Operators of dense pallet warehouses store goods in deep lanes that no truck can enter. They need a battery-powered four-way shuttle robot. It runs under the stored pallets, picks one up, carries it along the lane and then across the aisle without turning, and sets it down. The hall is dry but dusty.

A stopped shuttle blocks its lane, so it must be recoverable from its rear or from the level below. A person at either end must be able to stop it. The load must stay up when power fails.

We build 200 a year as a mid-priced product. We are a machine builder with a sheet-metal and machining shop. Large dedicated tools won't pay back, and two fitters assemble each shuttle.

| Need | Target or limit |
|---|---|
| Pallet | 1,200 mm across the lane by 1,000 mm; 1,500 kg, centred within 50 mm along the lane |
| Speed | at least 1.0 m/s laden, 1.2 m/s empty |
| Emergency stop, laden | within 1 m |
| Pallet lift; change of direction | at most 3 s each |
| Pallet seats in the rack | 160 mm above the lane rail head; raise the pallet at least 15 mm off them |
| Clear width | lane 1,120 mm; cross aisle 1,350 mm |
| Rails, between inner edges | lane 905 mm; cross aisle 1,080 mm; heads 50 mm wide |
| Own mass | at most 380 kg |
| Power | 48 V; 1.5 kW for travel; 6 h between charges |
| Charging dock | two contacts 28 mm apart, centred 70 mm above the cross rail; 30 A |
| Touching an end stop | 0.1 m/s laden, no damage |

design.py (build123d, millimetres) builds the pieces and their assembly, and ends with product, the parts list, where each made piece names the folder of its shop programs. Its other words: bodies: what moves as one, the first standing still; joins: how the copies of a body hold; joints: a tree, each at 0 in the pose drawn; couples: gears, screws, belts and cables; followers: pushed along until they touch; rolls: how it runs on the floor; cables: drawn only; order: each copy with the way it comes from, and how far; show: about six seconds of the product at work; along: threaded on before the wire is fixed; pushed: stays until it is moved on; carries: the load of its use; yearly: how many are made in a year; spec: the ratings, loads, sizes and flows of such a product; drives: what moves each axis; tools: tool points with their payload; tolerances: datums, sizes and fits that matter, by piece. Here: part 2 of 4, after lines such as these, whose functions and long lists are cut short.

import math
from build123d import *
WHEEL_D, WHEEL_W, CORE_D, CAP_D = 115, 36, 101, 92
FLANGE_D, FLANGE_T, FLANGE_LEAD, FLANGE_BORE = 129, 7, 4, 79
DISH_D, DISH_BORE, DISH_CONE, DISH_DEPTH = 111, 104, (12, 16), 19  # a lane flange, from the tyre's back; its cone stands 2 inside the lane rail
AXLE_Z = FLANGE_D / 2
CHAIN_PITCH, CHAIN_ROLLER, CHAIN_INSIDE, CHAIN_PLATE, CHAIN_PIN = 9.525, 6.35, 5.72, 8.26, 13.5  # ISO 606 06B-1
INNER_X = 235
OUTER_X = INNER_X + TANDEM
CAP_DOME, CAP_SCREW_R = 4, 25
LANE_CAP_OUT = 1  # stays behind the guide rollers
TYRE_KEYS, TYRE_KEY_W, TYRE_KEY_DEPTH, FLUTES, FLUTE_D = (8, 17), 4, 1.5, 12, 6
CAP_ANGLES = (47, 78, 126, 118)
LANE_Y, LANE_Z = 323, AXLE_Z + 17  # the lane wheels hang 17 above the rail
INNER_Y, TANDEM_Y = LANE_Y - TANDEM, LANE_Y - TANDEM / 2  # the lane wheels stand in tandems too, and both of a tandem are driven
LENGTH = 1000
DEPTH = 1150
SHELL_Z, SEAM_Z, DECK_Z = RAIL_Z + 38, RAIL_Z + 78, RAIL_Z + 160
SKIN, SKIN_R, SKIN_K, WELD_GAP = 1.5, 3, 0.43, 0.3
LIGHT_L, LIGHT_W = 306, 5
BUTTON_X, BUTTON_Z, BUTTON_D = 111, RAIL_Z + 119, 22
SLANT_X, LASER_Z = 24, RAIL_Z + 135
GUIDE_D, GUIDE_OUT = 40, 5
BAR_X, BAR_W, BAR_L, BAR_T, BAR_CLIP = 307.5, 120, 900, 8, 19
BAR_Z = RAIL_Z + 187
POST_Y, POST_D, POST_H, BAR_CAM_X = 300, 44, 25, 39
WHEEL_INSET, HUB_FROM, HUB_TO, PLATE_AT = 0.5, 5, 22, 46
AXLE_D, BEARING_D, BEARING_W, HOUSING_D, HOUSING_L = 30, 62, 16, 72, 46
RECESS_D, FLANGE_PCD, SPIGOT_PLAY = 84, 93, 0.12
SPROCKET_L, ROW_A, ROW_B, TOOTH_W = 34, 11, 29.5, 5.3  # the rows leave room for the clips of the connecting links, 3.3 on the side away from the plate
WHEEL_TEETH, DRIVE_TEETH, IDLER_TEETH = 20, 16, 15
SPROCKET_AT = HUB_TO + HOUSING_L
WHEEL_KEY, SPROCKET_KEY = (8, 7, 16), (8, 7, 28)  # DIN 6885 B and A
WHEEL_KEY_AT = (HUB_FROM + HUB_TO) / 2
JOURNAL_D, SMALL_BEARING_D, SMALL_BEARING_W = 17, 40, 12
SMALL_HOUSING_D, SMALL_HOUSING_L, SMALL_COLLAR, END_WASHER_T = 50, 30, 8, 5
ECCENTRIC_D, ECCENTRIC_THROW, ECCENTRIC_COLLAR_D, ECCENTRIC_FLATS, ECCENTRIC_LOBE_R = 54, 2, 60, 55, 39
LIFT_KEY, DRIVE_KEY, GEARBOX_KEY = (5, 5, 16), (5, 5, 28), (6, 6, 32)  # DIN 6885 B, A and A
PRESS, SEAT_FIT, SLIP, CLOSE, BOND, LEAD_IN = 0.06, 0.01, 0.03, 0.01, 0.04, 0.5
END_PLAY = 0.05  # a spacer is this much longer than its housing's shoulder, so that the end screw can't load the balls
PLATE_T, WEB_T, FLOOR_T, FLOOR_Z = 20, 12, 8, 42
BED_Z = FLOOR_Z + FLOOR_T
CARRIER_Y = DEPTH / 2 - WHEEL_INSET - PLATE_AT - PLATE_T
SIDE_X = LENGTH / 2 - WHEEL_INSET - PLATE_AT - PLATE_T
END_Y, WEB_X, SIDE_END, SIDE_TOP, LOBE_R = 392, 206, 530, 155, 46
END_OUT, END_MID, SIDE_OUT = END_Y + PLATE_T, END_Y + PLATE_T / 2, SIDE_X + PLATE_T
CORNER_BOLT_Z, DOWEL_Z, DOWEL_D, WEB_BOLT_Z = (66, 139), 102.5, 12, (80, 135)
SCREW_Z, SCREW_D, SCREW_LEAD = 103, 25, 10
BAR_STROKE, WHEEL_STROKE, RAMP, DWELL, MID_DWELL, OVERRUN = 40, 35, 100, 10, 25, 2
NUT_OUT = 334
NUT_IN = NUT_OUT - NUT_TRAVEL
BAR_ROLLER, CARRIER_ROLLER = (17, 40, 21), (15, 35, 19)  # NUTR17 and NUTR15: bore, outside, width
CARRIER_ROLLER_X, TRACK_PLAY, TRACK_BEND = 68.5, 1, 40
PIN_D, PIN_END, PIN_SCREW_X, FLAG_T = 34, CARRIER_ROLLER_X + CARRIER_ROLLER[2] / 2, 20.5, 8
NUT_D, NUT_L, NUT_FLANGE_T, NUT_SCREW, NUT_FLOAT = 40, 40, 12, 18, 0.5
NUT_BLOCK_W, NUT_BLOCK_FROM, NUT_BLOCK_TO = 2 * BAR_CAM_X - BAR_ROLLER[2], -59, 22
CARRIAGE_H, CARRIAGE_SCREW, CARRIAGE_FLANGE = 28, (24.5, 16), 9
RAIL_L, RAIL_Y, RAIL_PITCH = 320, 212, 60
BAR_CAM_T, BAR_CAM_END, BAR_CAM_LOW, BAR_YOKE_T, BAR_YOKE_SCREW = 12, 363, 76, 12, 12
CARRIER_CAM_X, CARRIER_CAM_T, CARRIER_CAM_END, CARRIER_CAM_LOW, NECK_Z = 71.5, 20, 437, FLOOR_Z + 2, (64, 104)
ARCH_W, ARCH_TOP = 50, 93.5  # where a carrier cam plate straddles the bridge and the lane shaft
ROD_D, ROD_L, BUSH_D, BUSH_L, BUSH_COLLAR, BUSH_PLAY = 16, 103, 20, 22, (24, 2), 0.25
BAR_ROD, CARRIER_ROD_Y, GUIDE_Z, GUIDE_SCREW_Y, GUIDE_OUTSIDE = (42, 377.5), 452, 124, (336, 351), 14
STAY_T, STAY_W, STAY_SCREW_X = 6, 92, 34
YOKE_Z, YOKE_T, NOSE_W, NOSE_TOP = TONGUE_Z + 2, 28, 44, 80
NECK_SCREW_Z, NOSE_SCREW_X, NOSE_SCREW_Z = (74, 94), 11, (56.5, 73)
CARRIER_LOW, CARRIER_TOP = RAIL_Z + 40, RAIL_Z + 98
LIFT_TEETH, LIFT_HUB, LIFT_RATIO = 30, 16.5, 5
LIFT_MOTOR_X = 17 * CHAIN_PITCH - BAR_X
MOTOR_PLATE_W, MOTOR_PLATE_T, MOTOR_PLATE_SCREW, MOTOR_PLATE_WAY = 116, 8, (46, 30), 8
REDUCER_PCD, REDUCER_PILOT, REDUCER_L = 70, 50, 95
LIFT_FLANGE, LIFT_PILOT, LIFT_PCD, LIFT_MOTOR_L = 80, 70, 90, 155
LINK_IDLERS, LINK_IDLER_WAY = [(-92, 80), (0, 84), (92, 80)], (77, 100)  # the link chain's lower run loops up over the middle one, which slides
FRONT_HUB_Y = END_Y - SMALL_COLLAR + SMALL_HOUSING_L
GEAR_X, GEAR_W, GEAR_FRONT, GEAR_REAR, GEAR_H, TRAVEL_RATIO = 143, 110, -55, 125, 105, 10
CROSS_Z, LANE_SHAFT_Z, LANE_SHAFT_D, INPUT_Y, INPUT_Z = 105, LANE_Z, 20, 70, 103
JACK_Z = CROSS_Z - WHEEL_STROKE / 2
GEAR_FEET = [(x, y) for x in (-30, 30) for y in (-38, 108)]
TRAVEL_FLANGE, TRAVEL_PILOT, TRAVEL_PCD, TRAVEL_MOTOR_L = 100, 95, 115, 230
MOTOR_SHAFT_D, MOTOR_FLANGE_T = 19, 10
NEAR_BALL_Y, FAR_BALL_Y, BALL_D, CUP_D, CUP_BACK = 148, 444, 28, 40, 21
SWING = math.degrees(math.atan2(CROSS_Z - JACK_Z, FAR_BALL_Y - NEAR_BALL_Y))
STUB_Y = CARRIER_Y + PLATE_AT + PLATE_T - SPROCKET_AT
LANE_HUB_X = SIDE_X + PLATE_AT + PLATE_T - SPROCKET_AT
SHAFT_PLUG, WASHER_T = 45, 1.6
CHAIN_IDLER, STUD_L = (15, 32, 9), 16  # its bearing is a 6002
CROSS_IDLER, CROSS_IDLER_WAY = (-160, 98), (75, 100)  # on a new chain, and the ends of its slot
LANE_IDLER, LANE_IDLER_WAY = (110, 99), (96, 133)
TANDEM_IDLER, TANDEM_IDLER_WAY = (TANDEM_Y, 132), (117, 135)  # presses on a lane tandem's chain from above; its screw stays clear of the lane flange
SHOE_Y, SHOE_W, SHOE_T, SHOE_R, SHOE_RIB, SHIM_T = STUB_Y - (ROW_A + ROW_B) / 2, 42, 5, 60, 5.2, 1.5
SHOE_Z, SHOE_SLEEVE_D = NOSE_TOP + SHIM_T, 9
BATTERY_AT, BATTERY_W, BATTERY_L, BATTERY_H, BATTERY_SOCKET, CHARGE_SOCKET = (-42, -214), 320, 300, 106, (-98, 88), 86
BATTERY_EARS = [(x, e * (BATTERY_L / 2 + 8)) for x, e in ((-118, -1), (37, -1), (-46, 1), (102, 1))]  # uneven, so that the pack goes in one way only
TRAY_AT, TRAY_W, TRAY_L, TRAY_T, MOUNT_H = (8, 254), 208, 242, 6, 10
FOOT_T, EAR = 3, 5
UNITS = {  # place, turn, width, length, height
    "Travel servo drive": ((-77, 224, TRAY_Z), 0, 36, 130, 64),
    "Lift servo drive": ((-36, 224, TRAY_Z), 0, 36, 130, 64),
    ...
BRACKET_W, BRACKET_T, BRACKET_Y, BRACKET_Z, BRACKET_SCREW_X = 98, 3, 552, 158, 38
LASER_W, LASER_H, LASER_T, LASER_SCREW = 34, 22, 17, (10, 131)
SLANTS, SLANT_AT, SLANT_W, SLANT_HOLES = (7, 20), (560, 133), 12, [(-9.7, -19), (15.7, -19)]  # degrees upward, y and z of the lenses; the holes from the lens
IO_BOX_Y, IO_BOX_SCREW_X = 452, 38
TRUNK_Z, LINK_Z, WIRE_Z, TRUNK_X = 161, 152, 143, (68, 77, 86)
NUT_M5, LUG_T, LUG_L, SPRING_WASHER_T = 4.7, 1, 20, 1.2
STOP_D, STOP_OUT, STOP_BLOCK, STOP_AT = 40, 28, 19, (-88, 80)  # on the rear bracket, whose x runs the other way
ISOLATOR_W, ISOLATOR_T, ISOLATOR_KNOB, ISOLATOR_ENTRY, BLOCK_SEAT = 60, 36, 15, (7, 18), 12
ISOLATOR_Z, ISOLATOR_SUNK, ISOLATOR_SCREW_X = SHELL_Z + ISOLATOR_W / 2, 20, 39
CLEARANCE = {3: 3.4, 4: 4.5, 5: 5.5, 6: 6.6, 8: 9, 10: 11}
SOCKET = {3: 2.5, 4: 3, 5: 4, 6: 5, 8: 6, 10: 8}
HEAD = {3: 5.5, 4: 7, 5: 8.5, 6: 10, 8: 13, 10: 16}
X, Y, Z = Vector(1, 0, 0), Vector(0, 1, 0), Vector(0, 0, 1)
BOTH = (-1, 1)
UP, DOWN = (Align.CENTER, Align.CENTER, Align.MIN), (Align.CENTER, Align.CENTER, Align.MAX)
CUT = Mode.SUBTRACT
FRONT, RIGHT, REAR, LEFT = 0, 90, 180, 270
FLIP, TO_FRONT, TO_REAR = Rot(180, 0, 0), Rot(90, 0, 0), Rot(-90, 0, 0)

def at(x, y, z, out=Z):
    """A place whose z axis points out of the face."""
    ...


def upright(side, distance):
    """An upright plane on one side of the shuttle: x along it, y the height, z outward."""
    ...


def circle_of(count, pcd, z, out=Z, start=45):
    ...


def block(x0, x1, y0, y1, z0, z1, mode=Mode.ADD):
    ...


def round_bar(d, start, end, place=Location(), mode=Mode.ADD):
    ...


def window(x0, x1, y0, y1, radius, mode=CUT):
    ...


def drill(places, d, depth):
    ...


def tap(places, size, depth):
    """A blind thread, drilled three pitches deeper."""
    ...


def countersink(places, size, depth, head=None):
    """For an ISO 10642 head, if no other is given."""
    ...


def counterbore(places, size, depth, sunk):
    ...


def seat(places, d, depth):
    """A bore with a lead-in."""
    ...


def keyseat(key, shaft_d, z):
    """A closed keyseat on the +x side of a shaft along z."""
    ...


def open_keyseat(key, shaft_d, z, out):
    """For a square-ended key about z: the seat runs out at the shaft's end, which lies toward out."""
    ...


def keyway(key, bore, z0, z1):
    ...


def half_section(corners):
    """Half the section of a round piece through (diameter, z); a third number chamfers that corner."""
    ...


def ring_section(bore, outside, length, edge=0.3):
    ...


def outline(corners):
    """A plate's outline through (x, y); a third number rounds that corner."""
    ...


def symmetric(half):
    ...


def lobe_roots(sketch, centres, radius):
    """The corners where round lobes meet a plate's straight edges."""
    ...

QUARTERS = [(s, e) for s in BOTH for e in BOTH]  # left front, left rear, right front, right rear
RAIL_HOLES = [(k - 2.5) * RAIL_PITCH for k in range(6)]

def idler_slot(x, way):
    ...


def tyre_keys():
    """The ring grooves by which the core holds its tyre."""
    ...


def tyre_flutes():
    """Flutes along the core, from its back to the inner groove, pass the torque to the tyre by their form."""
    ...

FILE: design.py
def make_tyre():
    """Polyurethane of 95 Shore A, moulded on the primed core and into its grooves and flutes; the mould holds the core by its bore. Eight share 1800 kg either way."""
    with BuildPart() as tyre:
        revolve(half_section([(CORE_D, -WHEEL_W), (WHEEL_D, -WHEEL_W, 1.5), (WHEEL_D, 0, 2), (CORE_D, 0)]), Axis.Z)
        revolve(tyre_keys(), Axis.Z)
        with Locations(*tyre_flutes()):
            Cylinder(FLUTE_D / 2, WHEEL_W - TYRE_KEYS[1], align=DOWN)
    return tyre.part


def make_wheel_cap():
    with BuildPart() as cap:
        revolve(half_section([(0, 1.5), (38, 1.5), (38, -3), (CAP_D - 0.2, -3, LEAD_IN), (CAP_D - 0.2, 0), (82, 0), (70, CAP_DOME), (0, CAP_DOME)]), Axis.Z)
        countersink(circle_of(2, 2 * CAP_SCREW_R, CAP_DOME, start=90), 3, CAP_DOME + 3)
    return cap.part


def make_lane_cap():
    """A flat ring round the wheel's washer."""
    with BuildPart() as cap:
        with BuildSketch():
            Circle(CAP_D / 2 - 0.4)
            Circle(19, mode=CUT)
        extrude(amount=LANE_CAP_OUT + 3)
        countersink(circle_of(2, 2 * CAP_SCREW_R, LANE_CAP_OUT + 3, start=90), 3, LANE_CAP_OUT + 3)
    return cap.part


def guide_flange(rim):
    """A spigot centres it in the core."""
    spigot = RECESS_D - SPIGOT_PLAY
    with BuildPart() as flange:
        revolve(half_section([(FLANGE_BORE, -FLANGE_T, LEAD_IN), *rim, (spigot, 0), (spigot, 3, LEAD_IN), (FLANGE_BORE, 3)]), Axis.Z)
        countersink(circle_of(4, FLANGE_PCD, -FLANGE_T, -Z), 4, FLANGE_T)
    return flange.part


def make_wheel_flange():
    """Runs inside the head of the cross rail, onto which its cone leads the wheel."""
    return guide_flange([(FLANGE_D, -FLANGE_T, LEAD_IN), (FLANGE_D, -FLANGE_LEAD), (WHEEL_D, 0)])


def make_lane_flange():
    """Dished, as the lane rail is wider than the tyre: its neck clears the rail's head, its cone runs inside it."""
    return guide_flange([(DISH_BORE, -FLANGE_T), (DISH_BORE, -DISH_DEPTH, LEAD_IN), (FLANGE_D, -DISH_DEPTH, LEAD_IN), (FLANGE_D, -DISH_CONE[1]), (DISH_D, -DISH_CONE[0]), (DISH_D, 0, LEAD_IN)])


def make_axle():
    head, tip, hub = -SPROCKET_AT - SPROCKET_L, -HUB_FROM - 0.5, AXLE_D - CLOSE
    with BuildPart() as shaft:
        revolve(half_section([(0, head - 4), (38, head - 4, LEAD_IN), (38, head), (AXLE_D, head), (AXLE_D, -HUB_TO), (hub, 0.5 - HUB_TO), (hub, tip, LEAD_IN), (0, tip)]), Axis.Z)
        open_keyseat(WHEEL_KEY, AXLE_D, -WHEEL_KEY_AT, 1)
        keyseat(SPROCKET_KEY, AXLE_D, -SPROCKET_AT - SPROCKET_L / 2)
        tap([at(0, 0, tip)], 8, 16)
    return shaft.part


def housing(bore, width, length, outside, collar_d, collar):
    """Two bearings against one shoulder."""
    shoulder, bore = bore - 6, bore - SEAT_FIT
    with BuildPart() as sleeve:
        revolve(half_section([(bore, 0, LEAD_IN), (outside - BOND, 0, 1), (outside - BOND, length - collar), (collar_d, length - collar), (collar_d, length, LEAD_IN), (bore, length, LEAD_IN),
                              (bore, length - width), (shoulder, length - width), (shoulder, width + END_PLAY), (bore, width + END_PLAY)]), Axis.Z)
    return sleeve.part


def make_wheel_housing():
    return housing(BEARING_D, BEARING_W, HOUSING_L, HOUSING_D, 77, PLATE_AT - HUB_TO)


def make_shaft_housing():
    return housing(SMALL_BEARING_D, SMALL_BEARING_W, SMALL_HOUSING_L, SMALL_HOUSING_D, 54, SMALL_COLLAR)


def make_eccentric_housing():
    """Turned by its flats, it draws a jackshaft away from the short chain's wheel."""
    spigot, neck, bore = ECCENTRIC_D - SLIP, SMALL_HOUSING_L - SMALL_COLLAR, SMALL_BEARING_D - SEAT_FIT
    with BuildPart() as body:
        revolve(half_section([(0, 0), (spigot, 0, 1), (spigot, neck), (ECCENTRIC_COLLAR_D, neck), (ECCENTRIC_COLLAR_D, SMALL_HOUSING_L, LEAD_IN), (0, SMALL_HOUSING_L)]), Axis.Z)
        for s in BOTH:
            block(-ECCENTRIC_D, ECCENTRIC_D, s * ECCENTRIC_FLATS / 2, s * ECCENTRIC_D, neck, SMALL_HOUSING_L, CUT)
        seat([at(ECCENTRIC_THROW, 0, SMALL_HOUSING_L)], bore, SMALL_BEARING_W)
        seat([at(ECCENTRIC_THROW, 0, 0, -Z)], bore, SMALL_BEARING_W + END_PLAY)
        drill([at(ECCENTRIC_THROW, 0, SMALL_HOUSING_L)], SMALL_BEARING_D - 6, SMALL_HOUSING_L)
    return body.part


def sleeve(bore, outside, length):
    with BuildPart() as ring:
        revolve(ring_section(bore, outside, length), Axis.Z)
    return ring.part


def make_wheel_spacer():
    return sleeve(AXLE_D + 0.2, 37, HOUSING_L - 2 * BEARING_W)


def make_shaft_spacer():
    return sleeve(JOURNAL_D + 0.2, 23, SMALL_HOUSING_L - 2 * SMALL_BEARING_W)


def end_washer(d, thickness, size):
    with BuildPart() as washer:
        revolve(half_section([(0, 0), (d, 0, LEAD_IN), (d, thickness, LEAD_IN), (0, thickness)]), Axis.Z)
        countersink([at(0, 0, thickness)], size, thickness)
    return washer.part


def make_wheel_washer():
    return end_washer(36, 6, 8)


def make_shaft_washer():
    return end_washer(24, END_WASHER_T, 6)


def make_station_flag():
    """A thicker washer on one roller pin, which the station switches see."""
    return end_washer(24, FLAG_T, 6)


# ---------------------------------------------------------------- Travel drive


def lane_shaft(length):
    """z outward from the sprocket's shoulder; the inner end plugs into the gearbox."""
    tip = SPROCKET_L + SMALL_HOUSING_L - 0.5
    with BuildPart() as shaft:
        revolve(half_section([(0, -length), (LANE_SHAFT_D, -length, 1), (LANE_SHAFT_D, 0), (JOURNAL_D, 0), (JOURNAL_D, tip, LEAD_IN), (0, tip)]), Axis.Z)
        keyseat(DRIVE_KEY, JOURNAL_D, SPROCKET_L / 2)
        keyseat(GEARBOX_KEY, LANE_SHAFT_D, SHAFT_PLUG / 2 - length)
        tap([at(0, 0, tip)], 6, 13)
    return shaft.part


def lane_shaft_length(side):
    return LANE_HUB_X - SPROCKET_L - side * GEAR_X - GEAR_W / 2 + SHAFT_PLUG


def make_long_lane_shaft():
    return lane_shaft(lane_shaft_length(-1))


def make_short_lane_shaft():
    return lane_shaft(lane_shaft_length(1))


def make_idler_stud():
    """Clamps an idler sprocket's inner ring to its spacer and the plate; its screw slides in a slot. z outward from the head."""
    with BuildPart() as stud:
        revolve(half_section([(0, -3), (20, -3, LEAD_IN), (20, 0), (CHAIN_IDLER[0] - CLOSE, 0), (CHAIN_IDLER[0] - CLOSE, STUD_L, LEAD_IN), (0, STUD_L)]), Axis.Z)
        drill([at(0, 0, STUD_L)], 8, STUD_L + 3)
    return stud.part


def idler_spacer_length(row):
    return CARRIER_Y - STUB_Y + row - CHAIN_IDLER[2] / 2


def make_short_idler_spacer():
    return sleeve(CHAIN_IDLER[0] + 0.1, 20, idler_spacer_length(ROW_A))


def make_long_idler_spacer():
    return sleeve(CHAIN_IDLER[0] + 0.1, 20, idler_spacer_length(ROW_B))


def pitch_radius(teeth):
    return CHAIN_PITCH / (2 * math.sin(math.pi / teeth))


def make_chain_shoe():
    """A tandem chain's rollers run on its rib, over the yoke's nose; turned round, it serves the other row. Yoke and carrier keep it from turning."""
    crest = math.floor(10 * (AXLE_Z + pitch_radius(WHEEL_TEETH) - CHAIN_ROLLER / 2 - SHOE_Z)) / 10
    with BuildPart() as shoe:
        Box(NOSE_W, SHOE_W, SHOE_T, align=UP)
        with BuildSketch(Plane.XZ.offset((ROW_A - ROW_B) / 2)):
            with Locations((0, crest - SHOE_R)):
                Circle(SHOE_R)
            with Locations((0, SHOE_T)):
                Rectangle(NOSE_W, crest, align=(Align.CENTER, Align.MIN), mode=Mode.INTERSECT)
        extrude(amount=SHOE_RIB / 2, both=True)
        drill([at(0, 0, SHOE_T)], SHOE_SLEEVE_D, SHOE_T)
    return shoe.part


def make_shoe_shim():
    """More of them are slid under the shoe as the chain wears."""
    with BuildPart() as shim:
        with BuildSketch():
            RectangleRounded(NOSE_W, SHOE_W, 2)
            with Locations((NOSE_W / 2, 0)):
                SlotCenterToCenter(NOSE_W, CLEARANCE[6], mode=CUT)
        extrude(amount=SHIM_T)
    return shim.part


# ---------------------------------------------------------------- Carriers


def carrier(way):
    """way: 1 at the front, -1 at the rear, where x runs the other way."""
    axles, jack = [(s * x, AXLE_Z) for s in BOTH for x in (INNER_X, OUTER_X)], (way * (GEAR_X - ECCENTRIC_THROW), JACK_Z)
    idler = (way * CROSS_IDLER[0], CROSS_IDLER_WAY[1])
    with BuildPart() as beam:
        with BuildSketch() as plate:
            add(outline(symmetric([(OUTER_X, CARRIER_LOW), (OUTER_X, CARRIER_TOP)])))
            with Locations(*axles):
                Circle(LOBE_R)
            with Locations(jack):
                Circle(ECCENTRIC_LOBE_R)
            with Locations(idler):
                Circle(16)
            fillet(lobe_roots(plate, axles, LOBE_R) + lobe_roots(plate, [jack], ECCENTRIC_LOBE_R) + lobe_roots(plate, [idler], 16), 8)
            idler_slot(idler[0], CROSS_IDLER_WAY)
            window(way * -108, way * -18, 61, 91, 12)
            window(way * 2, way * 92, 61, 91, 12)
        extrude(amount=PLATE_T)
        seat([at(*p, PLATE_T) for p in axles], HOUSING_D, PLATE_T)
        seat([at(*jack, PLATE_T)], ECCENTRIC_D, PLATE_T)
        drill([at(jack[0], JACK_Z + ECCENTRIC_LOBE_R, PLATE_T / 2, Y)], 6, ECCENTRIC_LOBE_R)
        counterbore([at(s * BAR_X + e * NOSE_SCREW_X, z, PLATE_T) for s, e in QUARTERS for z in NOSE_SCREW_Z], 8, PLATE_T, 9)
    return beam.part


def make_front_carrier():
    return carrier(1)


def make_rear_carrier():
    return carrier(-1)


def make_carrier_yoke():
    """Ties two cam plates."""
    half, nose, height, rod = CARRIER_CAM_X + 12, CARRIER_Y - CARRIER_CAM_END, NECK_Z[1] - YOKE_Z, CARRIER_ROD_Y - CARRIER_CAM_END
    with BuildPart() as yoke:
        extrude(outline(symmetric([(half, 0, 3), (half, YOKE_T, 3), (NOSE_W / 2, YOKE_T, 10.5), (NOSE_W / 2, nose)])), height, dir=Z)
        block(-half, half, YOKE_T, nose, NOSE_TOP - YOKE_Z, height, CUT)
        drill([at(0, rod, 0, -Z)], BUSH_COLLAR[0] + 1, BUSH_COLLAR[1])
        seat([at(0, rod, BUSH_COLLAR[1], -Z)], BUSH_D, height)
        counterbore([at(s * CARRIER_CAM_X, YOKE_T, z - YOKE_Z, Y) for s in BOTH for z in NECK_SCREW_Z], 10, YOKE_T, 11)
        tap([at(s * NOSE_SCREW_X, nose, z - YOKE_Z, Y) for s in BOTH for z in NOSE_SCREW_Z], 8, 16)
        tap([at(0, SHOE_Y - CARRIER_CAM_END, NOSE_TOP - YOKE_Z)], 6, 21)
    return yoke.part


# ---------------------------------------------------------------- Lift


def tracks(roller, ramp_from, inner, outer):
    """Two mirrored Z slots: a dwell at the height inner, a ramp, and a dwell at the height outer. Their ends are the hard stops."""
    with BuildSketch() as slots:
        with BuildLine() as centre:
            FilletPolyline((NUT_IN - OVERRUN, inner), (ramp_from, inner), (ramp_from + RAMP, outer), (NUT_OUT + OVERRUN, outer), radius=TRACK_BEND)
        SlotArc(centre.wires()[0], roller[1] + TRACK_PLAY)
        mirror(about=Plane.YZ)
    return slots.sketch


def make_carrier_cam_plate():
    """The rollers press on the lower flanks and so raise the body; inward they lift the carriers. It is the beam between the cross wheels, and keeps its full depth up to the arch."""
    level, top = SCREW_Z + TRACK_PLAY / 2, DECK_Z - WHEEL_STROKE - 3
    half = [(300, CARRIER_CAM_LOW, 20), (365, NECK_Z[0], 20), (CARRIER_CAM_END, NECK_Z[0]), (CARRIER_CAM_END, NECK_Z[1]), (384, NECK_Z[1], 10), (359, top, 10)]
    with BuildPart() as plate:
        with BuildSketch():
            add(outline(symmetric(half)))
            add(tracks(CARRIER_ROLLER, NUT_OUT - DWELL - RAMP, level - WHEEL_STROKE, level), mode=CUT)
            with Locations((0, CARRIER_CAM_LOW)):
                SlotOverall(2 * (ARCH_TOP - CARRIER_CAM_LOW), ARCH_W, rotation=90, mode=CUT)
        extrude(amount=CARRIER_CAM_T)
        tap([at(s * CARRIER_CAM_END, z, CARRIER_CAM_T / 2, X * s) for s in BOTH for z in NECK_SCREW_Z], 10, 21)
    return plate.part


def make_bar_cam_plate():
    """The upper flanks lie on the rollers. z outward from the bar's middle. The plate toward the shuttle's middle carries both guides."""
    level = SCREW_Z - TRACK_PLAY / 2
    half = [(26, 136, 10), (62, 113, 20), (90, 113, 20), (186, BAR_CAM_LOW, 20), (BAR_CAM_END, BAR_CAM_LOW, 20), (BAR_CAM_END, GUIDE_Z - 14, 10), (BAR_CAM_END - 5, GUIDE_Z - 2, 10), (BAR_CAM_END - 5, 154, 6),
            (POST_Y + 22, 154, 6), (POST_Y + 22, BAR_Z)]
    with BuildPart() as plate:
        with BuildSketch():
            add(outline(symmetric(half)))
            add(tracks(BAR_ROLLER, NUT_IN + DWELL, level + BAR_STROKE, level), mode=CUT)
        extrude(amount=BAR_CAM_T)
        tap([at(s * POST_Y, BAR_Z, BAR_CAM_T / 2, Y) for s in BOTH], 8, 14)
        countersink([at(s * POST_Y + e * BAR_YOKE_SCREW, BAR_Z - POST_H - BAR_YOKE_T / 2, BAR_CAM_T) for s, e in QUARTERS], 6, BAR_CAM_T)
        drill([at(s * y, GUIDE_Z + BUSH_L / 2, BAR_CAM_T) for s in BOTH for y in GUIDE_SCREW_Y], 6, BAR_CAM_T)
    return plate.part


def make_lifting_bar():
    with BuildPart() as bar:
        with BuildSketch() as plate:
            Rectangle(BAR_W, BAR_L)
            chamfer(plate.vertices(), BAR_CLIP)
        extrude(amount=BAR_T)
        countersink([at(x, e * POST_Y, BAR_T) for e in BOTH for x in (-BAR_CAM_X, 0, BAR_CAM_X)], 8, BAR_T)
        tap([at(0, e * BAR_L / 2, BAR_T / 2, Y * e) for e in BOTH], 4, 8)
    return bar.part


def make_bar_post():
    return sleeve(CLEARANCE[8], POST_D, POST_H)


def make_bar_yoke():
    half = BAR_CAM_X - BAR_CAM_T / 2
    with BuildPart() as yoke:
        Box(2 * half, POST_D, BAR_YOKE_T, align=UP)
        drill([at(0, 0, BAR_YOKE_T)], 8, BAR_YOKE_T)
        tap([at(s * half, e * BAR_YOKE_SCREW, BAR_YOKE_T / 2, X * s) for s, e in QUARTERS], 6, 10)
    return yoke.part


def make_bar_guide():
    """Origin on the rod. Its tab laps the outside of a bar cam plate, either way up, and is screwed tight once it stands on its rod."""
    lap, tail = BAR_CAM_X + BAR_CAM_T / 2 - BAR_ROD[0], GUIDE_SCREW_Y[0] - 8 - BAR_ROD[1]
    with BuildPart() as guide:
        extrude(outline([(-13, 13, 5), (-13, -13, 2), (lap, -13, 5.5), (lap, tail), (GUIDE_OUTSIDE, tail), (GUIDE_OUTSIDE, 13, 5)]), BUSH_L, dir=Z)
        seat([at(0, 0, BUSH_L), at(0, 0, 0, -Z)], BUSH_D, BUSH_L)
        drill([at(GUIDE_OUTSIDE, y - BAR_ROD[1], BUSH_L / 2, X) for y in GUIDE_SCREW_Y], CLEARANCE[6], GUIDE_OUTSIDE - lap)
    return guide.part


def make_rod_stay():
    """Lies in an end member and holds the top of a bar's guide rod, in either lug. x from the screw, y outward."""
    (x, y), lug, front = BAR_ROD, 13, END_Y - 1
    half = [(x - lug, END_Y, 3), (x - lug, y - lug, 8), (x + lug, y - lug, 8), (x + lug, front, 3), (STAY_W / 2, front), (STAY_W / 2, END_OUT, 3)]
    with BuildPart() as stay:
        extrude(outline(symmetric(half)), STAY_T, dir=Z)
        drill([at(s * x, y, STAY_T) for s in BOTH], ROD_D, STAY_T)
        countersink([at(s * STAY_SCREW_X, END_MID, STAY_T) for s in BOTH], 6, STAY_T)
    return stay.part


def make_guide_rod():
    with BuildPart() as rod:
        revolve(half_section([(0, 0), (ROD_D, 0, 0.3), (ROD_D, ROD_L, 1), (0, ROD_L)]), Axis.Z)
        tap([at(0, 0, 0, -Z)], 8, 14)
        tap([at(0, 0, ROD_L)], 4, 9)
    return rod.part


def make_guide_bush():
    """Its bore closes in by the press fit; the play that is left takes up the tolerances of the rods' places."""
    bore, (collar_d, collar) = ROD_D + BUSH_PLAY + PRESS, BUSH_COLLAR
    with BuildPart() as bush:
        revolve(half_section([(bore, -BUSH_L, 0.3), (BUSH_D + PRESS, -BUSH_L, LEAD_IN), (BUSH_D + PRESS, 0), (collar_d, 0), (collar_d, collar, 0.3), (bore, collar, 0.3)]), Axis.Z)
    return bush.part


def make_nut_block():
    """Origin where the roller pin crosses the screw; y outward. The nut floats in its seat, so that the rail alone takes the load."""
    base, half = BED_Z + CARRIAGE_H - SCREW_Z, NUT_BLOCK_W / 2
    with BuildPart() as body:
        block(-half, half, NUT_BLOCK_FROM, NUT_BLOCK_TO, base, -base)
        seat([at(0, NUT_BLOCK_FROM, 0, -Y)], NUT_D + 2 * NUT_FLOAT, NUT_L + 0.5)
        drill([at(0, NUT_BLOCK_FROM, 0, -Y)], SCREW_D + 2, NUT_BLOCK_TO - NUT_BLOCK_FROM)
        seat([at(s * half, 0, 0, X * s) for s in BOTH], PIN_D, half)
        drill([at(PIN_SCREW_X, 0, -base)], CLEARANCE[6], -base)
        tap([at(s * NUT_SCREW, NUT_BLOCK_FROM, e * NUT_SCREW, -Y) for s, e in QUARTERS], 5, 11)
        tap([at(s * CARRIAGE_SCREW[0], e * CARRIAGE_SCREW[1], base, -Z) for s, e in QUARTERS], 5, 9)
    return body.part


def make_roller_pin():
    """One pin through the nut block carries all four rollers, and the screw passes through it; y along the screw, x up. A screw from above keeps it in line."""
    body, step, tip = NUT_BLOCK_W / 2, CARRIER_ROLLER_X - CARRIER_ROLLER[2] / 2 - 0.5, PIN_END - 0.5
    inner, outer = BAR_ROLLER[0] - CLOSE, CARRIER_ROLLER[0] - CLOSE
    half = [(PIN_D - SLIP, body, LEAD_IN), (inner, body), (inner, step, 0.3), (outer, step), (outer, tip, LEAD_IN), (0, tip)]
    with BuildPart() as pin:
        revolve(half_section([*half, *[(c[0], -c[1], *c[2:]) for c in reversed(half)]]), Axis.Z)
        drill([at(0, PIN_D / 2, 0, Y)], SCREW_D + 2, PIN_D)
        tap([at(PIN_D / 2, 0, PIN_SCREW_X, X)], 6, 14)
        tap([at(0, 0, s * tip, Z * s) for s in BOTH], 6, 13)
    return pin.part


def make_roller_spacer():
    return sleeve(BAR_ROLLER[0] + 0.2, 22, CARRIER_ROLLER_X - BAR_CAM_X - (BAR_ROLLER[2] + CARRIER_ROLLER[2]) / 2)



def hex_socket(size, top, depth, x=0):
    with BuildSketch(Plane((x, 0, top))) as socket:
        RegularPolygon(size / 2, 6, major_radius=False)
    extrude(socket.sketch, -depth, mode=CUT)


def make_cap_screw(d, length):
    with BuildPart() as screw:
        revolve(half_section([(0, -length), (d, -length), (d, 0), (HEAD[d], 0), (HEAD[d], d), (0, d)]), Axis.Z)
        hex_socket(SOCKET[d], d, 0.55 * d)
    return screw.part


def make_flush_screw(d, length):
    with BuildPart() as screw:
        revolve(half_section([(0, -length), (d, -length), (d, -0.62 * d), (2.24 * d, 0), (0, 0)]), Axis.Z)
        hex_socket(SOCKET.get(d - 1, SOCKET.get(d - 2, 2)), 0, 0.44 * d)
    return screw.part


def make_button_screw(d, length):
    head = {5: 9.5, 6: 10.5, 8: 14}[d]
    with BuildPart() as screw:
        revolve(half_section([(0, -length), (d, -length), (d, 0), (head, 0), (head, 0.1 * d), (0.8 * head, 0.36 * d), (0.8 * d, 0.55 * d), (0, 0.55 * d)]), Axis.Z)
        hex_socket(SOCKET.get(d - 1, 5), 0.55 * d, 0.4 * d)
    return screw.part


def make_cross_screw(d, length, head):
    with BuildPart() as screw:
        revolve(half_section([(0, -length), (d, -length), (d, (d - head) / 2), (head, 0), (0, 0)]), Axis.Z)
        with BuildSketch(Plane.XZ, Plane.YZ):
            Polygon((-0.5 * d, 0), (-0.1 * d, -0.5 * d), (0.1 * d, -0.5 * d), (0.5 * d, 0), align=None)
        extrude(amount=0.1 * d, both=True, mode=CUT)
    return screw.part


def make_low_screw():
    with BuildPart() as screw:
        revolve(half_section([(0, -10), (5, -10), (5, 0), (9, 0), (9, 1.5, 0.3), (0, 1.5)]), Axis.Z)
        hex_socket(3, 1.5, 2)
    return screw.part


def make_shoulder_screw():
    """ISO 7379 6 x 12; z from the shoulder's foot. Its head leaves the nut's flange free to slide."""
    head = NUT_FLANGE_T + END_PLAY
    with BuildPart() as screw:
        revolve(half_section([(0, -9.5), (5, -9.5), (5, 0), (6, 0), (6, head), (10, head), (10, head + 4.5), (0, head + 4.5)]), Axis.Z)
        hex_socket(3, head + 4.5, 2.5)
    return screw.part


def make_set_screw(d, length):
    with BuildPart() as screw:
        revolve(half_section([(0, -length), (d, -length, 0.1 * d), (d, 0), (0, 0)]), Axis.Z)
        hex_socket(d / 2, 0, 0.6 * d)
    return screw.part


def make_plain_washer(d):
    with BuildPart() as washer:
        round_bar(2 * d, 0, WASHER_T)
        Hole(d / 2 + 0.2)
    return washer.part


def make_spring_washer():
    with BuildPart() as washer:
        round_bar(11, 0, SPRING_WASHER_T)
        Hole(2.65)
    return washer.part


def make_shoe_sleeve():
    """Takes the screw's force, under which the shoe would creep."""
    with BuildPart() as limiter:
        round_bar(SHOE_SLEEVE_D, 0, SHOE_T)
        Hole(3.2)
    return limiter.part


def make_cable_lug():
    with BuildPart() as lug:
        round_bar(10, 0, LUG_T)
        block(0, 10, -2.5, 2.5, 0, LUG_T)
        round_bar(6, 9, LUG_L, at(0, 0, 3, X))
        Hole(2.65)
    return lug.part


def make_nut(d, across, height):
    with BuildPart() as nut:
        with BuildSketch():
            RegularPolygon(across / 2, 6, major_radius=False)
            Circle(d / 2, mode=CUT)
        extrude(amount=height)
    return nut.part


def make_standoff(d, across, length, stud):
    with BuildPart() as standoff:
        with BuildSketch():
            RegularPolygon(across / 2, 6, major_radius=False)
        extrude(amount=length)
        round_bar(d, -stud, 0)
        drill([at(0, 0, length)], d, 2 * d)
    return standoff.part


def make_dowel():
    with BuildPart() as dowel:
        revolve(half_section([(0, 0), (DOWEL_D, 0, 1.2), (DOWEL_D, 30, 1.2), (0, 30)]), Axis.Z)
    return dowel.part


def make_key(key):
    with BuildPart() as feather:
        with BuildSketch(Plane.YZ):
            SlotOverall(key[2], key[0], rotation=90)
        extrude(amount=key[1])
    return feather.part


def make_square_key(key):
    with BuildPart() as feather:
        Box(key[1], key[0], key[2], align=(Align.MIN, Align.CENTER, Align.CENTER))
    return feather.part


def make_bearing_ring(bore, outside, width, inner):
    race = round(bore + 0.32 * (outside - bore), 1)
    with BuildPart() as ring:
        revolve(half_section([(bore, 0), (race, 0), (race, width), (bore, width)] if inner else [(race + 0.5, 0), (outside, 0, 0.3), (outside, width, 0.3), (race + 0.5, width)]), Axis.Z)
    return ring.part


def make_track_roller(bore, outside, width):
    with BuildPart() as roller:
        round_bar(bore + 5, -width / 2, width / 2)
        round_bar(outside, 0.5 - width / 2, width / 2 - 0.5)
        Hole(bore / 2)
    return roller.part


def tooth_ring(teeth):
    r, seat_r = pitch_radius(teeth), CHAIN_ROLLER / 2 + 0.08
    with BuildSketch() as ring:
        Circle(r + 2)
        with PolarLocations(r, teeth):
            Circle(seat_r, mode=CUT)
            Polygon((-1.1, -3.05), (3, -4.55), (3, 4.55), (-1.1, 3.05), align=None, mode=CUT)
    return ring.sketch


def make_sprocket(teeth, bore, key, rows):
    """z from the face that bears on the inner ring."""
    with BuildPart() as sprocket:
        with BuildSketch(*[Plane.XY.offset(-row) for row in rows]):
            add(tooth_ring(teeth))
        extrude(amount=TOOTH_W / 2, both=True)
        round_bar(round(2 * pitch_radius(teeth) - 13), 1 - SPROCKET_L, -1)
        round_bar(bore + (10 if bore > 20 else 7), -SPROCKET_L, 0)
        Hole(bore / 2)
        keyway(key, bore, -SPROCKET_L, 0)
    return sprocket.part


def make_idler_sprocket():
    """In one with its bearing's outer ring."""
    with BuildPart() as sprocket:
        add(make_bearing_ring(*CHAIN_IDLER, False))
        with BuildSketch(Plane.XY.offset(CHAIN_IDLER[2] / 2)):
            add(tooth_ring(IDLER_TEETH))
            Circle(CHAIN_IDLER[1] / 2 - 1, mode=CUT)
        extrude(amount=TOOTH_W / 2, both=True)
    return sprocket.part


def loop_runs(wheels):
    """Arcs and straights of a band round wheels (x, y, radius), taken anticlockwise; a negative radius presses on its back."""
    normals = [math.atan2(b[1] - a[1], b[0] - a[0]) - math.acos((a[2] - b[2]) / math.dist(a[:2], b[:2])) for a, b in zip(wheels, wheels[1:] + wheels[:1])]
    runs = []
    for k, (a, b) in enumerate(zip(wheels, wheels[1:] + wheels[:1])):
        wrap = (normals[k] - normals[k - 1]) % math.copysign(math.tau, a[2])
        runs += [(a[2] * wrap, a, a, normals[k - 1], wrap), (math.sqrt(math.dist(a[:2], b[:2]) ** 2 - (a[2] - b[2]) ** 2), a, b, normals[k], 0)]
    return runs


def loop_face(wheels, grow):
    rim = lambda wheel, angle: Vector(wheel[:2]) + Vector(math.cos(angle), math.sin(angle)) * (wheel[2] + grow)
    return Face(Wire([Edge.make_three_point_arc(*[rim(a, angle + wrap * t) for t in (0, 0.5, 1)]) if wrap else Edge.make_line(rim(a, angle), rim(b, angle))
                      for length, a, b, angle, wrap in loop_runs(wheels)]))


def loop_points(wheels, pitch, steps):
    """Points and outward normals along a band; steps to a pitch."""
    runs = loop_runs(wheels)
    total = sum(run[0] for run in runs)
    count, points = steps * round(total / pitch), []
    for i in range(count):
        s = total * i / count
        for length, a, b, angle, wrap in runs:
            if s <= length:
                break
            s -= length
        x, y, r = (p + (q - p) * s / length for p, q in zip(a, b))
        normal = Vector(math.cos(angle + wrap * s / length), math.sin(angle + wrap * s / length))
        points.append((Vector(x, y) + normal * r, normal))
    return points


def make_chain(wheels):
    pins, plates = [p for p, n in loop_points(wheels, CHAIN_PITCH, 1)], 2.4
    with BuildPart() as chain:
        with BuildSketch(*[Plane.XY.offset(s * (CHAIN_INSIDE + plates) / 2) for s in BOTH]):
            add(loop_face(wheels, CHAIN_PLATE / 2))
            add(loop_face(wheels, -CHAIN_PLATE / 2), mode=CUT)
        extrude(amount=plates / 2, both=True)
        with Locations(*pins):
            Cylinder(CHAIN_ROLLER / 2, CHAIN_INSIDE)
            Cylinder(1.65, CHAIN_PIN)
    return chain.part


def in_mesh(wheels, idler):
    """The turn that brings a tooth gap of one of a chain's wheels to the nearest roller."""
    centre = Vector(wheels[idler][:2])
    roller = min((p - centre for p, n in loop_points(wheels, CHAIN_PITCH, 1)), key=lambda p: round(p.length, 3))
    return math.degrees(math.atan2(roller.Y, roller.X))


def make_lift_sprocket():
    """z from the face that bears on the inner ring."""
    with BuildPart() as sprocket:
        with BuildSketch(Plane.XY.offset(ROW_A)):
            add(tooth_ring(LIFT_TEETH))
        extrude(amount=TOOTH_W / 2, both=True)
        round_bar(2 * JOURNAL_D, 1, LIFT_HUB)
        round_bar(JOURNAL_D + 7, 0, 1)
        Hole(JOURNAL_D / 2)
        keyway(LIFT_KEY, JOURNAL_D, 0, LIFT_HUB)
    return sprocket.part


def screw_tips(driven):
    return 0.5 - FRONT_HUB_Y - LIFT_HUB, END_OUT - 0.5 + (LIFT_HUB if driven else 0)


def make_ball_screw(driven):
    """z toward the rear. One half is left-handed, the other right-handed."""
    (front, rear), thread = screw_tips(driven), END_Y - 10
    with BuildPart() as screw:
        round_bar(JOURNAL_D, front, rear)
        round_bar(SCREW_D, -thread, -15)
        round_bar(SCREW_D, 15, thread)
        round_bar(22, SMALL_COLLAR - END_Y, -thread)
        round_bar(22, thread, END_OUT - SMALL_BEARING_W)
        open_keyseat(LIFT_KEY, JOURNAL_D, -FRONT_HUB_Y - LIFT_KEY[2] / 2, -1)
        if driven:
            open_keyseat(LIFT_KEY, JOURNAL_D, END_OUT + LIFT_KEY[2] / 2, 1)
        drill([at(0, 0, front, -Z), at(0, 0, rear)], 6, 14)
    return screw.part


def make_ball_nut():
    """DIN 69051 flange nut; z from the flange's seat."""
    with BuildPart() as nut:
        with BuildSketch():
            Circle(31)
            Rectangle(62, 48, mode=Mode.INTERSECT)
        extrude(amount=-NUT_FLANGE_T)
        round_bar(NUT_D - SLIP, 0, NUT_L)
        Hole(SCREW_D / 2 + 0.05)
        drill([at(s * NUT_SCREW, e * NUT_SCREW, 0) for s, e in QUARTERS], CLEARANCE[6], NUT_FLANGE_T)
    return nut.part


def rail_section(play):
    return outline(symmetric([(10 + play, -play), (10 + play, 6), (8 + play, 8), (8 + play, 10), (10 + play, 12), (10 + play, 15.5 + play)]))


def make_profile_rail():
    with BuildPart() as rail:
        extrude(Plane.XZ * rail_section(0), RAIL_L / 2, both=True)
        drill([at(0, y, 0, -Z) for y in RAIL_HOLES], 6, 10)
    return rail.part


def make_rail_carriage():
    with BuildPart() as carriage:
        block(-18.5, 18.5, -34.5, 34.5, 6, CARRIAGE_H - 0.5)
        block(-31.5, 31.5, -24, 24, CARRIAGE_H - CARRIAGE_FLANGE, CARRIAGE_H)
        extrude(Plane.XZ * rail_section(0.05), 35, both=True, mode=CUT)
        countersink([at(s * CARRIAGE_SCREW[0], e * CARRIAGE_SCREW[1], CARRIAGE_H - CARRIAGE_FLANGE, -Z) for s, e in QUARTERS], 5, CARRIAGE_FLANGE)
    return carriage.part


def make_motor_case(flange, pilot, pcd, length, rotor, size):
    """z along the shaft from the flange; stator, brake and encoder behind it, two plugs on the +y side of the end cover."""
    with BuildPart() as case:
        with BuildSketch():
            RectangleRounded(flange, flange, 6)
        extrude(amount=-MOTOR_FLANGE_T)
        with BuildSketch(Plane.XY.offset(-MOTOR_FLANGE_T)) as body:
            Rectangle(flange, flange)
            chamfer(body.vertices(), 0.3 * flange)
        extrude(amount=MOTOR_FLANGE_T + 35 - length)
        round_bar(0.6 * flange, -length, 35 - length)
        round_bar(pilot, 0, 3)
        for s in BOTH:
            block(s * 3, s * 19, 0, 0.3 * flange + 4, 4 - length, 32 - length)
        round_bar(MOTOR_SHAFT_D + 0.1, -rotor[1] - 40, 3, mode=CUT)
        round_bar(rotor[0] + 1, -rotor[1] - 20.5, -19.5, mode=CUT)
        drill(circle_of(4, pcd, 0), CLEARANCE[size], MOTOR_FLANGE_T)
    return case.part


def make_motor_rotor(rotor):
    with BuildPart() as shaft:
        round_bar(MOTOR_SHAFT_D, -rotor[1] - 39, 33)
        round_bar(rotor[0], -rotor[1] - 20, -20)
        block(0, MOTOR_SHAFT_D / 2 + 2.5, -3, 3, 8, 30)  # its key, DIN 6885 6x6
    return shaft.part


def make_input_hub():
    """The keyed hub of a gearbox's first pinion; z from the motor's flange."""
    with BuildPart() as hub:
        round_bar(32, 6, 42)
        round_bar(MOTOR_SHAFT_D, 6, 35, mode=CUT)
        keyway(GEARBOX_KEY, MOTOR_SHAFT_D, 6, 35)
    return hub.part


def make_reducer_case():
    """z toward the output, from its mounting face."""
    with BuildPart() as case:
        round_bar(LIFT_FLANGE, 25 - REDUCER_L, 0)
        round_bar(REDUCER_PILOT, 0, 3)
        with BuildSketch(Plane.XY.offset(-REDUCER_L)):
            RectangleRounded(LIFT_FLANGE, LIFT_FLANGE, 6)
        extrude(amount=25)
        round_bar(LIFT_PILOT + 0.04, -REDUCER_L, 4 - REDUCER_L, mode=CUT)
        round_bar(26, -REDUCER_L, 6 - REDUCER_L, mode=CUT)
        round_bar(32.1, 5.9 - REDUCER_L, 42.5 - REDUCER_L, mode=CUT)
        round_bar(50.1, 42.5 - REDUCER_L, -19.9, mode=CUT)
        round_bar(24.1, -20, 3, mode=CUT)
        drill(circle_of(4, REDUCER_PCD, 0), 6, 12)
        drill(circle_of(4, LIFT_PCD, -REDUCER_L, -Z), 6, 12)
    return case.part


REDUCER_SHOULDER = MOTOR_PLATE_T + PLATE_T


def make_reducer_output():
    tip = REDUCER_SHOULDER + LIFT_HUB - 0.5
    with BuildPart() as shaft:
        round_bar(50, 42.6 - REDUCER_L, -20)
        round_bar(24, -20, REDUCER_SHOULDER)
        round_bar(JOURNAL_D, REDUCER_SHOULDER, tip)
        open_keyseat(LIFT_KEY, JOURNAL_D, REDUCER_SHOULDER + LIFT_KEY[2] / 2, 1)
        drill([at(0, 0, tip)], 6, 14)
    return shaft.part


GEAR_INPUT = Location(Plane((-GEAR_W / 2, INPUT_Y, INPUT_Z - BED_Z), x_dir=Y, z_dir=X))


def make_gearbox_case():
    """Origin on the floor, under the crossing of its two outputs."""
    cross, lane = at(0, 0, CROSS_Z - BED_Z, Y), at(0, 0, LANE_SHAFT_Z - BED_Z, X)
    with BuildPart() as case:
        block(-GEAR_W / 2, GEAR_W / 2, GEAR_FRONT, GEAR_REAR, 0, GEAR_H)
        fillet(case.edges().filter_by(Axis.X), 5)
        round_bar(48, -GEAR_REAR, GEAR_FRONT, cross)
        round_bar(24.1, -GEAR_REAR, GEAR_REAR, cross, CUT)
        round_bar(28.1, -GEAR_W / 2, GEAR_W / 2, lane, CUT)
        round_bar(TRAVEL_PILOT + 0.04, 0, 4, GEAR_INPUT, CUT)
        round_bar(26, 0, 6, GEAR_INPUT, CUT)
        round_bar(32.1, 5.9, 42.1, GEAR_INPUT, CUT)
        drill([GEAR_INPUT * p for p in circle_of(4, TRAVEL_PCD, 0, -Z)], 8, 14)
        drill([at(*p, 0, -Z) for p in GEAR_FEET], 8, 15)
    return case.part


def make_lane_output():
    with BuildPart() as hollow:
        round_bar(28, -GEAR_W / 2, GEAR_W / 2)
        for s in BOTH:
            round_bar(36, s * (GEAR_W / 2 + 0.1), s * (GEAR_W / 2 + 4))
            round_bar(28, s * GEAR_W / 2, s * (GEAR_W / 2 + 4))
        Hole(LANE_SHAFT_D / 2 + 0.01)
        seat([at(0, 0, s * (GEAR_W / 2 + 4), Z * s) for s in BOTH], LANE_SHAFT_D + 0.02, 1)
        keyway(GEARBOX_KEY, LANE_SHAFT_D, -GEAR_W, GEAR_W)
    return hollow.part


def make_cross_output():
    with BuildPart() as shaft:
        round_bar(16, -20, 20)
        for s in BOTH:
            round_bar(24, s * 20, s * (GEAR_REAR + 0.1))
            round_bar(CUP_D, s * (GEAR_REAR + 0.1), s * (NEAR_BALL_Y + 8))
            round_bar(23, s * NEAR_BALL_Y, s * (NEAR_BALL_Y + 8), mode=CUT)
            with Locations((0, 0, s * NEAR_BALL_Y)):
                Sphere(BALL_D / 2 + 0.05, mode=CUT)
    return shaft.part


def make_universal_shaft():
    """z from the ball at the gearbox; the splined sleeve lets it lengthen."""
    length = math.hypot(FAR_BALL_Y - NEAR_BALL_Y, CROSS_Z - JACK_Z)
    with BuildPart() as shaft:
        round_bar(17, 0, length)
        round_bar(26, 30, 160)
        with Locations((0, 0, 0), (0, 0, length)):
            Sphere(BALL_D / 2)
    return shaft.part


def make_jackshaft():
    """The outer cup of a universal shaft with its stub; a neck keeps the cup clear of the short chain and its clip. z from the bearing's inner face."""
    ball, tip = FAR_BALL_Y - STUB_Y, SMALL_HOUSING_L - 0.5
    with BuildPart() as stub:
        round_bar(CUP_D, ball - 8, ball + CUP_BACK)
        round_bar(JOURNAL_D + 7, ball + CUP_BACK, -SPROCKET_L)
        round_bar(JOURNAL_D, -SPROCKET_L, tip)
        round_bar(BALL_D + 0.3, ball - 8, ball + BALL_D / 2 + 2, mode=CUT)
        keyseat(DRIVE_KEY, JOURNAL_D, -SPROCKET_L / 2)
        drill([at(0, 0, tip)], 6, 14)
    return stub.part


def make_guide_roller():
    with BuildPart() as roller:
        revolve(ring_section(14.1, GUIDE_D, 27, 1.5), Axis.Z)
        round_bar(20.5, 23.9, 27, mode=CUT)
    return roller.part


def make_guide_stud():
    with BuildPart() as stud:
        revolve(half_section([(0, -9.5), (8, -9.5), (8, -0.5), (20, -0.5), (20, -0.1), (14, -0.1), (14, 24), (20, 24), (20, 28), (0, 28)]), Axis.Z)
        hex_socket(6, 28, 4)
    return stud.part


def make_unit(name, fins=0):
    """An electric unit on a foot with two ears; its terminals lie along the top."""
    width, length, height = UNITS[name][2:]
    with BuildPart() as unit:
        Box(width, length + 4 * EAR, FOOT_T, align=UP)
        with BuildSketch():
            RectangleRounded(width, length, 3)
        extrude(amount=height - 6)
        block(-width / 2 + 3, width / 2 - 3, -length / 2 + 4, length / 2 - 4, height - 6, height)
        for k in range(fins):
            block(-width / 2, 8 - width / 2, -length / 2, length / 2, 8 + 8 * k, 13 + 8 * k, CUT)
        drill([at(0, s * (length / 2 + EAR), FOOT_T) for s in BOTH], CLEARANCE[4], FOOT_T)
    return unit.part


def make_battery():
    """Stands on the floor and lifts out upward by two sunk handles."""
    x, z = BATTERY_SOCKET
    with BuildPart() as pack:
        with BuildSketch():
            RectangleRounded(BATTERY_W, BATTERY_L, 6)
        extrude(amount=BATTERY_H)
        with BuildSketch():
            with Locations(*BATTERY_EARS):
                RectangleRounded(16, 18, 3)
        extrude(amount=4)
        for s in BOTH:
            block(s * 85, s * 150, -58, 58, BATTERY_H - 36, BATTERY_H, CUT)
            block(s * 108, s * 127, -58, 58, BATTERY_H - 8, BATTERY_H)
        block(x - 40, x + 40, BATTERY_L / 2 - 12, BATTERY_L / 2, z - 14, z + 14, CUT)  # main socket
        block(CHARGE_SOCKET - 15, CHARGE_SOCKET + 15, BATTERY_L / 2 - 12, BATTERY_L / 2, z - 10, z + 10, CUT)
        drill([at(*p, 4) for p in BATTERY_EARS], CLEARANCE[6], 4)
    return pack.part


def make_rubber_mount():
    with BuildPart() as mount:
        round_bar(15, 0, MOUNT_H)
        round_bar(4, -6, 0)
        drill([at(0, 0, MOUNT_H)], 4, 7)
    return mount.part


def make_panel_device(head, height, face, barrel):
    """A 22 mm panel device; z outward from the panel's face."""
    with BuildPart() as device:
        revolve(half_section([(0, -barrel), (BUTTON_D, -barrel), (BUTTON_D, 0), (head, 0), (head, height, 1), (face + 3, height), (face + 3, height - 1), (face, height - 1), (face, height), (0, height)]), Axis.Z)
    return device.part


def make_stop_button():
    """Its mushroom stands in the shell's bay, behind the buffers; the contact block snaps on after the nut."""
    with BuildPart() as button:
        revolve(half_section([(0, -STOP_BLOCK), (BUTTON_D, -STOP_BLOCK), (BUTTON_D, 0), (29, 0), (29, 7), (20, 7), (20, 15), (STOP_D, 15), (STOP_D, STOP_OUT, 5), (0, STOP_OUT)]), Axis.Z)
    return button.part


def make_contact_block():
    with BuildPart() as contacts:
        block(-15, 15, -15, 15, -STOP_BLOCK - 1, -8)
        round_bar(BUTTON_D, -STOP_BLOCK, -8, mode=CUT)
    return contacts.part


def make_isolator():
    """A rotary switch, half sunk in its panel, whose case holds both M8 studs; the cables enter from the side. z outward from its flange."""
    face = ISOLATOR_T - ISOLATOR_SUNK
    with BuildPart() as switch:
        with BuildSketch(Plane.XY.offset(-ISOLATOR_SUNK)):
            RectangleRounded(ISOLATOR_W, ISOLATOR_W, 5)
        extrude(amount=ISOLATOR_T)
        with BuildSketch():
            SlotCenterToCenter(2 * ISOLATOR_SCREW_X, 13)
        extrude(amount=BLOCK_SEAT)
        drill([at(s * ISOLATOR_SCREW_X, 0, BLOCK_SEAT) for s in BOTH], CLEARANCE[5], BLOCK_SEAT)
        round_bar(44, face, face + 3)
        block(-5, 5, -20, 20, face, face + ISOLATOR_KNOB)
        drill([at(5, 12, face + 9, X)], 6, 10)  # for a padlock
    return switch.part


def make_laser_sensor():
    """Origin between its screws, on its back."""
    with BuildPart() as sensor:
        block(-LASER_W / 2, LASER_W / 2, -5, LASER_H - 5, 0, LASER_T)
        with BuildSketch(Plane.XY.offset(LASER_T)):
            with Locations((0, LASER_Z - LASER_SCREW[1])):
                SlotOverall(22, 8)
        extrude(amount=-1, mode=CUT)
        drill([at(s * LASER_SCREW[0], 0, 0, -Z) for s in BOTH], 4, 13)
    return sensor.part


def make_inclined_sensor():
    with BuildPart() as sensor:
        block(-SLANT_W / 2, SLANT_W / 2, -13, 19, -22, 0)
        drill([at(0, 0, 0)], 6, 1)
        drill([at(SLANT_W / 2, *hole, X) for hole in SLANT_HOLES], CLEARANCE[3], SLANT_W)
    return sensor.part


def make_barrel_sensor(d, length, nut):
    """A threaded barrel; z from the face that its lock nut bears on."""
    with BuildPart() as sensor:
        round_bar(d, *length)
        with BuildSketch():
            RegularPolygon(nut / 2, 6, major_radius=False)
        extrude(amount=4)
    return sensor.part


def make_pallet_sensor():
    """Stands on a guide rod and looks up past the end of the bar; y outward."""
    with BuildPart() as sensor:
        block(-7, 26, -7, 10, 0, FOOT_T)
        block(8, 26, 0, 10, 0, 16)
        countersink([at(0, 0, FOOT_T)], 4, FOOT_T)
        drill([at(17, 5, 16)], 6, 1)
    return sensor.part


def make_io_box():
    with BuildPart() as box:
        block(-46, 46, -13, 13, -44, 0)
        drill([at(s * IO_BOX_SCREW_X, 0, 0) for s in BOTH], 4, 9)
    return box.part


def make_cable_grommet():
    """A rubber comb that leads up to three cables through the notch of an end member."""
    with BuildPart() as comb:
        Box(31, PLATE_T, DECK_Z - SKIN - BRACKET_Z + BRACKET_T, align=UP)
        drill([at(x - TRUNK_X[1], PLATE_T / 2, TRUNK_Z - BRACKET_Z + BRACKET_T, Y) for x in TRUNK_X], 7, PLATE_T)
    return comb.part


def make_led_strip():
    with BuildPart() as strip:
        Box(LIGHT_L, 8, 2, align=DOWN)
    return strip.part


# ---------------------------------------------------------------- Places

CROSS_X = (-OUTER_X, -INNER_X, INNER_X, OUTER_X)
WHEELS = [  # 1 to 4 front, 5 to 8 rear; outer 9 and 10 right, 11 and 12 left; inner 13 and 14 right, 15 and 16 left
    *[upright(FRONT, DEPTH / 2 - WHEEL_INSET) * Pos(x, AXLE_Z) * Rot(0, 0, angle - 90) for x, angle in zip(CROSS_X, CAP_ANGLES)],
    *[upright(REAR, DEPTH / 2 - WHEEL_INSET) * Pos(x, AXLE_Z) for x in CROSS_X],
    *[upright(side, LENGTH / 2 - WHEEL_INSET) * Pos(s * y, LANE_Z) for y in (LANE_Y, INNER_Y) for side in (RIGHT, LEFT) for s in BOTH],
]
CROSS_WHEELS, LANE_WHEELS = WHEELS[:8], WHEELS[8:]
FLANGED, LANE_FLANGED = (1, 4, 5, 8), (9, 10, 11, 12)
SPROCKETS = {"Twin sprocket": (2, 3, 6, 7, 13, 14, 15, 16), "Near sprocket": (4, 5, 10, 12), "Far sprocket": (1, 8, 9, 11)}
END_PLATES = [upright(side, END_Y) for side in (FRONT, REAR)]
CARRIERS = [upright(side, CARRIER_Y) for side in (FRONT, REAR)]
SIDE_PLATES = [upright(side, SIDE_X) for side in (RIGHT, LEFT)]
PANELS_AT = [upright(side, BRACKET_Y) for side in (FRONT, REAR)]
UNIT_ENDS = [Pos(s * BAR_X, 0) * Rot(0, 0, 90 - 90 * e) for s, e in QUARTERS]  # y outward along a lift unit
NUTS = [end * Pos(0, NUT_OUT, SCREW_Z) for end in UNIT_ENDS]
JOURNALS = [nut * at(0, 0, 0, X * s) for nut in NUTS for s in BOTH]
FLAGGED = 6  # the journal that passes the station switches
BRIDGES = [Rot(0, 0, 180), Location()]
BAR_GUIDES = [end * Pos(-s * e * BAR_ROD[0], BAR_ROD[1], GUIDE_Z) * (Pos(0, 0, BUSH_L) * Rot(0, 180, 0) if s == e else Pos()) for end, (s, e) in zip(UNIT_ENDS, QUARTERS)]
BAR_CAMS = [end * upright(RIGHT, BAR_CAM_X - BAR_CAM_T / 2) for end in UNIT_ENDS]
YOKES = [end * Pos(0, CARRIER_CAM_END, YOKE_Z) for end in UNIT_ENDS]
HUBS = [  # front and rear jackshaft, right and left lane shaft, left and right ball screw
    Pos(GEAR_X, -STUB_Y, JACK_Z) * TO_FRONT,
    Pos(GEAR_X, STUB_Y, JACK_Z) * TO_REAR,
    *[Location(Plane((s * LANE_HUB_X, 0, LANE_SHAFT_Z), x_dir=-Z, z_dir=X * s)) for s in (1, -1)],
    *[Pos(s * BAR_X, -FRONT_HUB_Y, SCREW_Z) * TO_REAR for s in BOTH],
]
FLOATING = [Pos(s * BAR_X, END_OUT - SMALL_BEARING_W, SCREW_Z) * TO_REAR for s in BOTH]
LIFT_R, IDLER_R = pitch_radius(LIFT_TEETH), pitch_radius(IDLER_TEETH)
LINK_RUN = [(-BAR_X, SCREW_Z, LIFT_R), *[(*p, s * IDLER_R) for p, s in zip(LINK_IDLERS, (1, -1, 1))], (BAR_X, SCREW_Z, LIFT_R)]
MOTOR_RUN = [LINK_RUN[0], (LIFT_MOTOR_X, SCREW_Z, LIFT_R)]
LEFT_TURN, RIGHT_TURN, REDUCER_TURN = (round(in_mesh(run, k) % (360 / LIFT_TEETH), 1) for run, k in ((LINK_RUN, 0), (LINK_RUN, 4), (MOTOR_RUN, 1)))
LIFT_SPROCKETS = [*[Pos(s * BAR_X, -FRONT_HUB_Y, SCREW_Z) * TO_FRONT * Rot(0, 0, turn) for s, turn in zip(BOTH, (LEFT_TURN, RIGHT_TURN))],
                  *[Pos(x, END_OUT, SCREW_Z) * TO_REAR * Rot(0, 0, -turn) for x, turn in ((-BAR_X, LEFT_TURN), (LIFT_MOTOR_X, REDUCER_TURN))]]
SHAFT_ENDS = [*[hub * Pos(0, 0, SMALL_HOUSING_L) for hub in HUBS[:4]], *[p * Pos(0, 0, LIFT_HUB) for p in LIFT_SPROCKETS], Pos(BAR_X, END_OUT, SCREW_Z) * TO_REAR,
              *[journal * Pos(0, 0, PIN_END) for k, journal in enumerate(JOURNALS, 1) if k != FLAGGED]]
REDUCER = Pos(LIFT_MOTOR_X, END_Y - MOTOR_PLATE_T, SCREW_Z) * TO_REAR
LIFT_MOTOR = REDUCER * Pos(0, 0, -REDUCER_L) * Rot(0, 0, 180)
GEARBOX = Pos(GEAR_X, 0, BED_Z)
TRAVEL_MOTOR = GEARBOX * GEAR_INPUT
UNIVERSALS = [Pos(GEAR_X, e * NEAR_BALL_Y, CROSS_Z) * Rot(-e * (90 + SWING), 0, 0) for e in BOTH]
IDLER_SEATS = [  # on the inner faces of both carriers, of the right and left side member for each row, on the outer face of the front member, and over each lane tandem
    *[plate * Pos(way * CROSS_IDLER[0], CROSS_IDLER[1]) for plate, way in zip(CARRIERS, (1, -1))],
    *[plate * Pos(s * LANE_IDLER[0], LANE_IDLER[1]) for s in BOTH for plate in SIDE_PLATES],
    *[END_PLATES[0] * Pos(*p, PLATE_T) * Rot(0, 180, 0) for p in LINK_IDLERS],
    *[plate * Pos(s * TANDEM_IDLER[0], TANDEM_IDLER[1]) for plate in SIDE_PLATES for s in BOTH],
]
SHORT_IDLERS, LONG_IDLERS = (1, 2, 3, 4, 7, 8, 9, 11, 13), (5, 6, 10, 12)
CHAIN_IDLERS = [face * Pos(0, 0, -idler_spacer_length(ROW_A if k in SHORT_IDLERS else ROW_B) - CHAIN_IDLER[2]) for k, face in enumerate(IDLER_SEATS, 1)]
SHOES = [Pos(s * BAR_X, e * SHOE_Y, SHOE_Z) * Rot(0, 0, 90 - 90 * s * e) for s, e in QUARTERS]
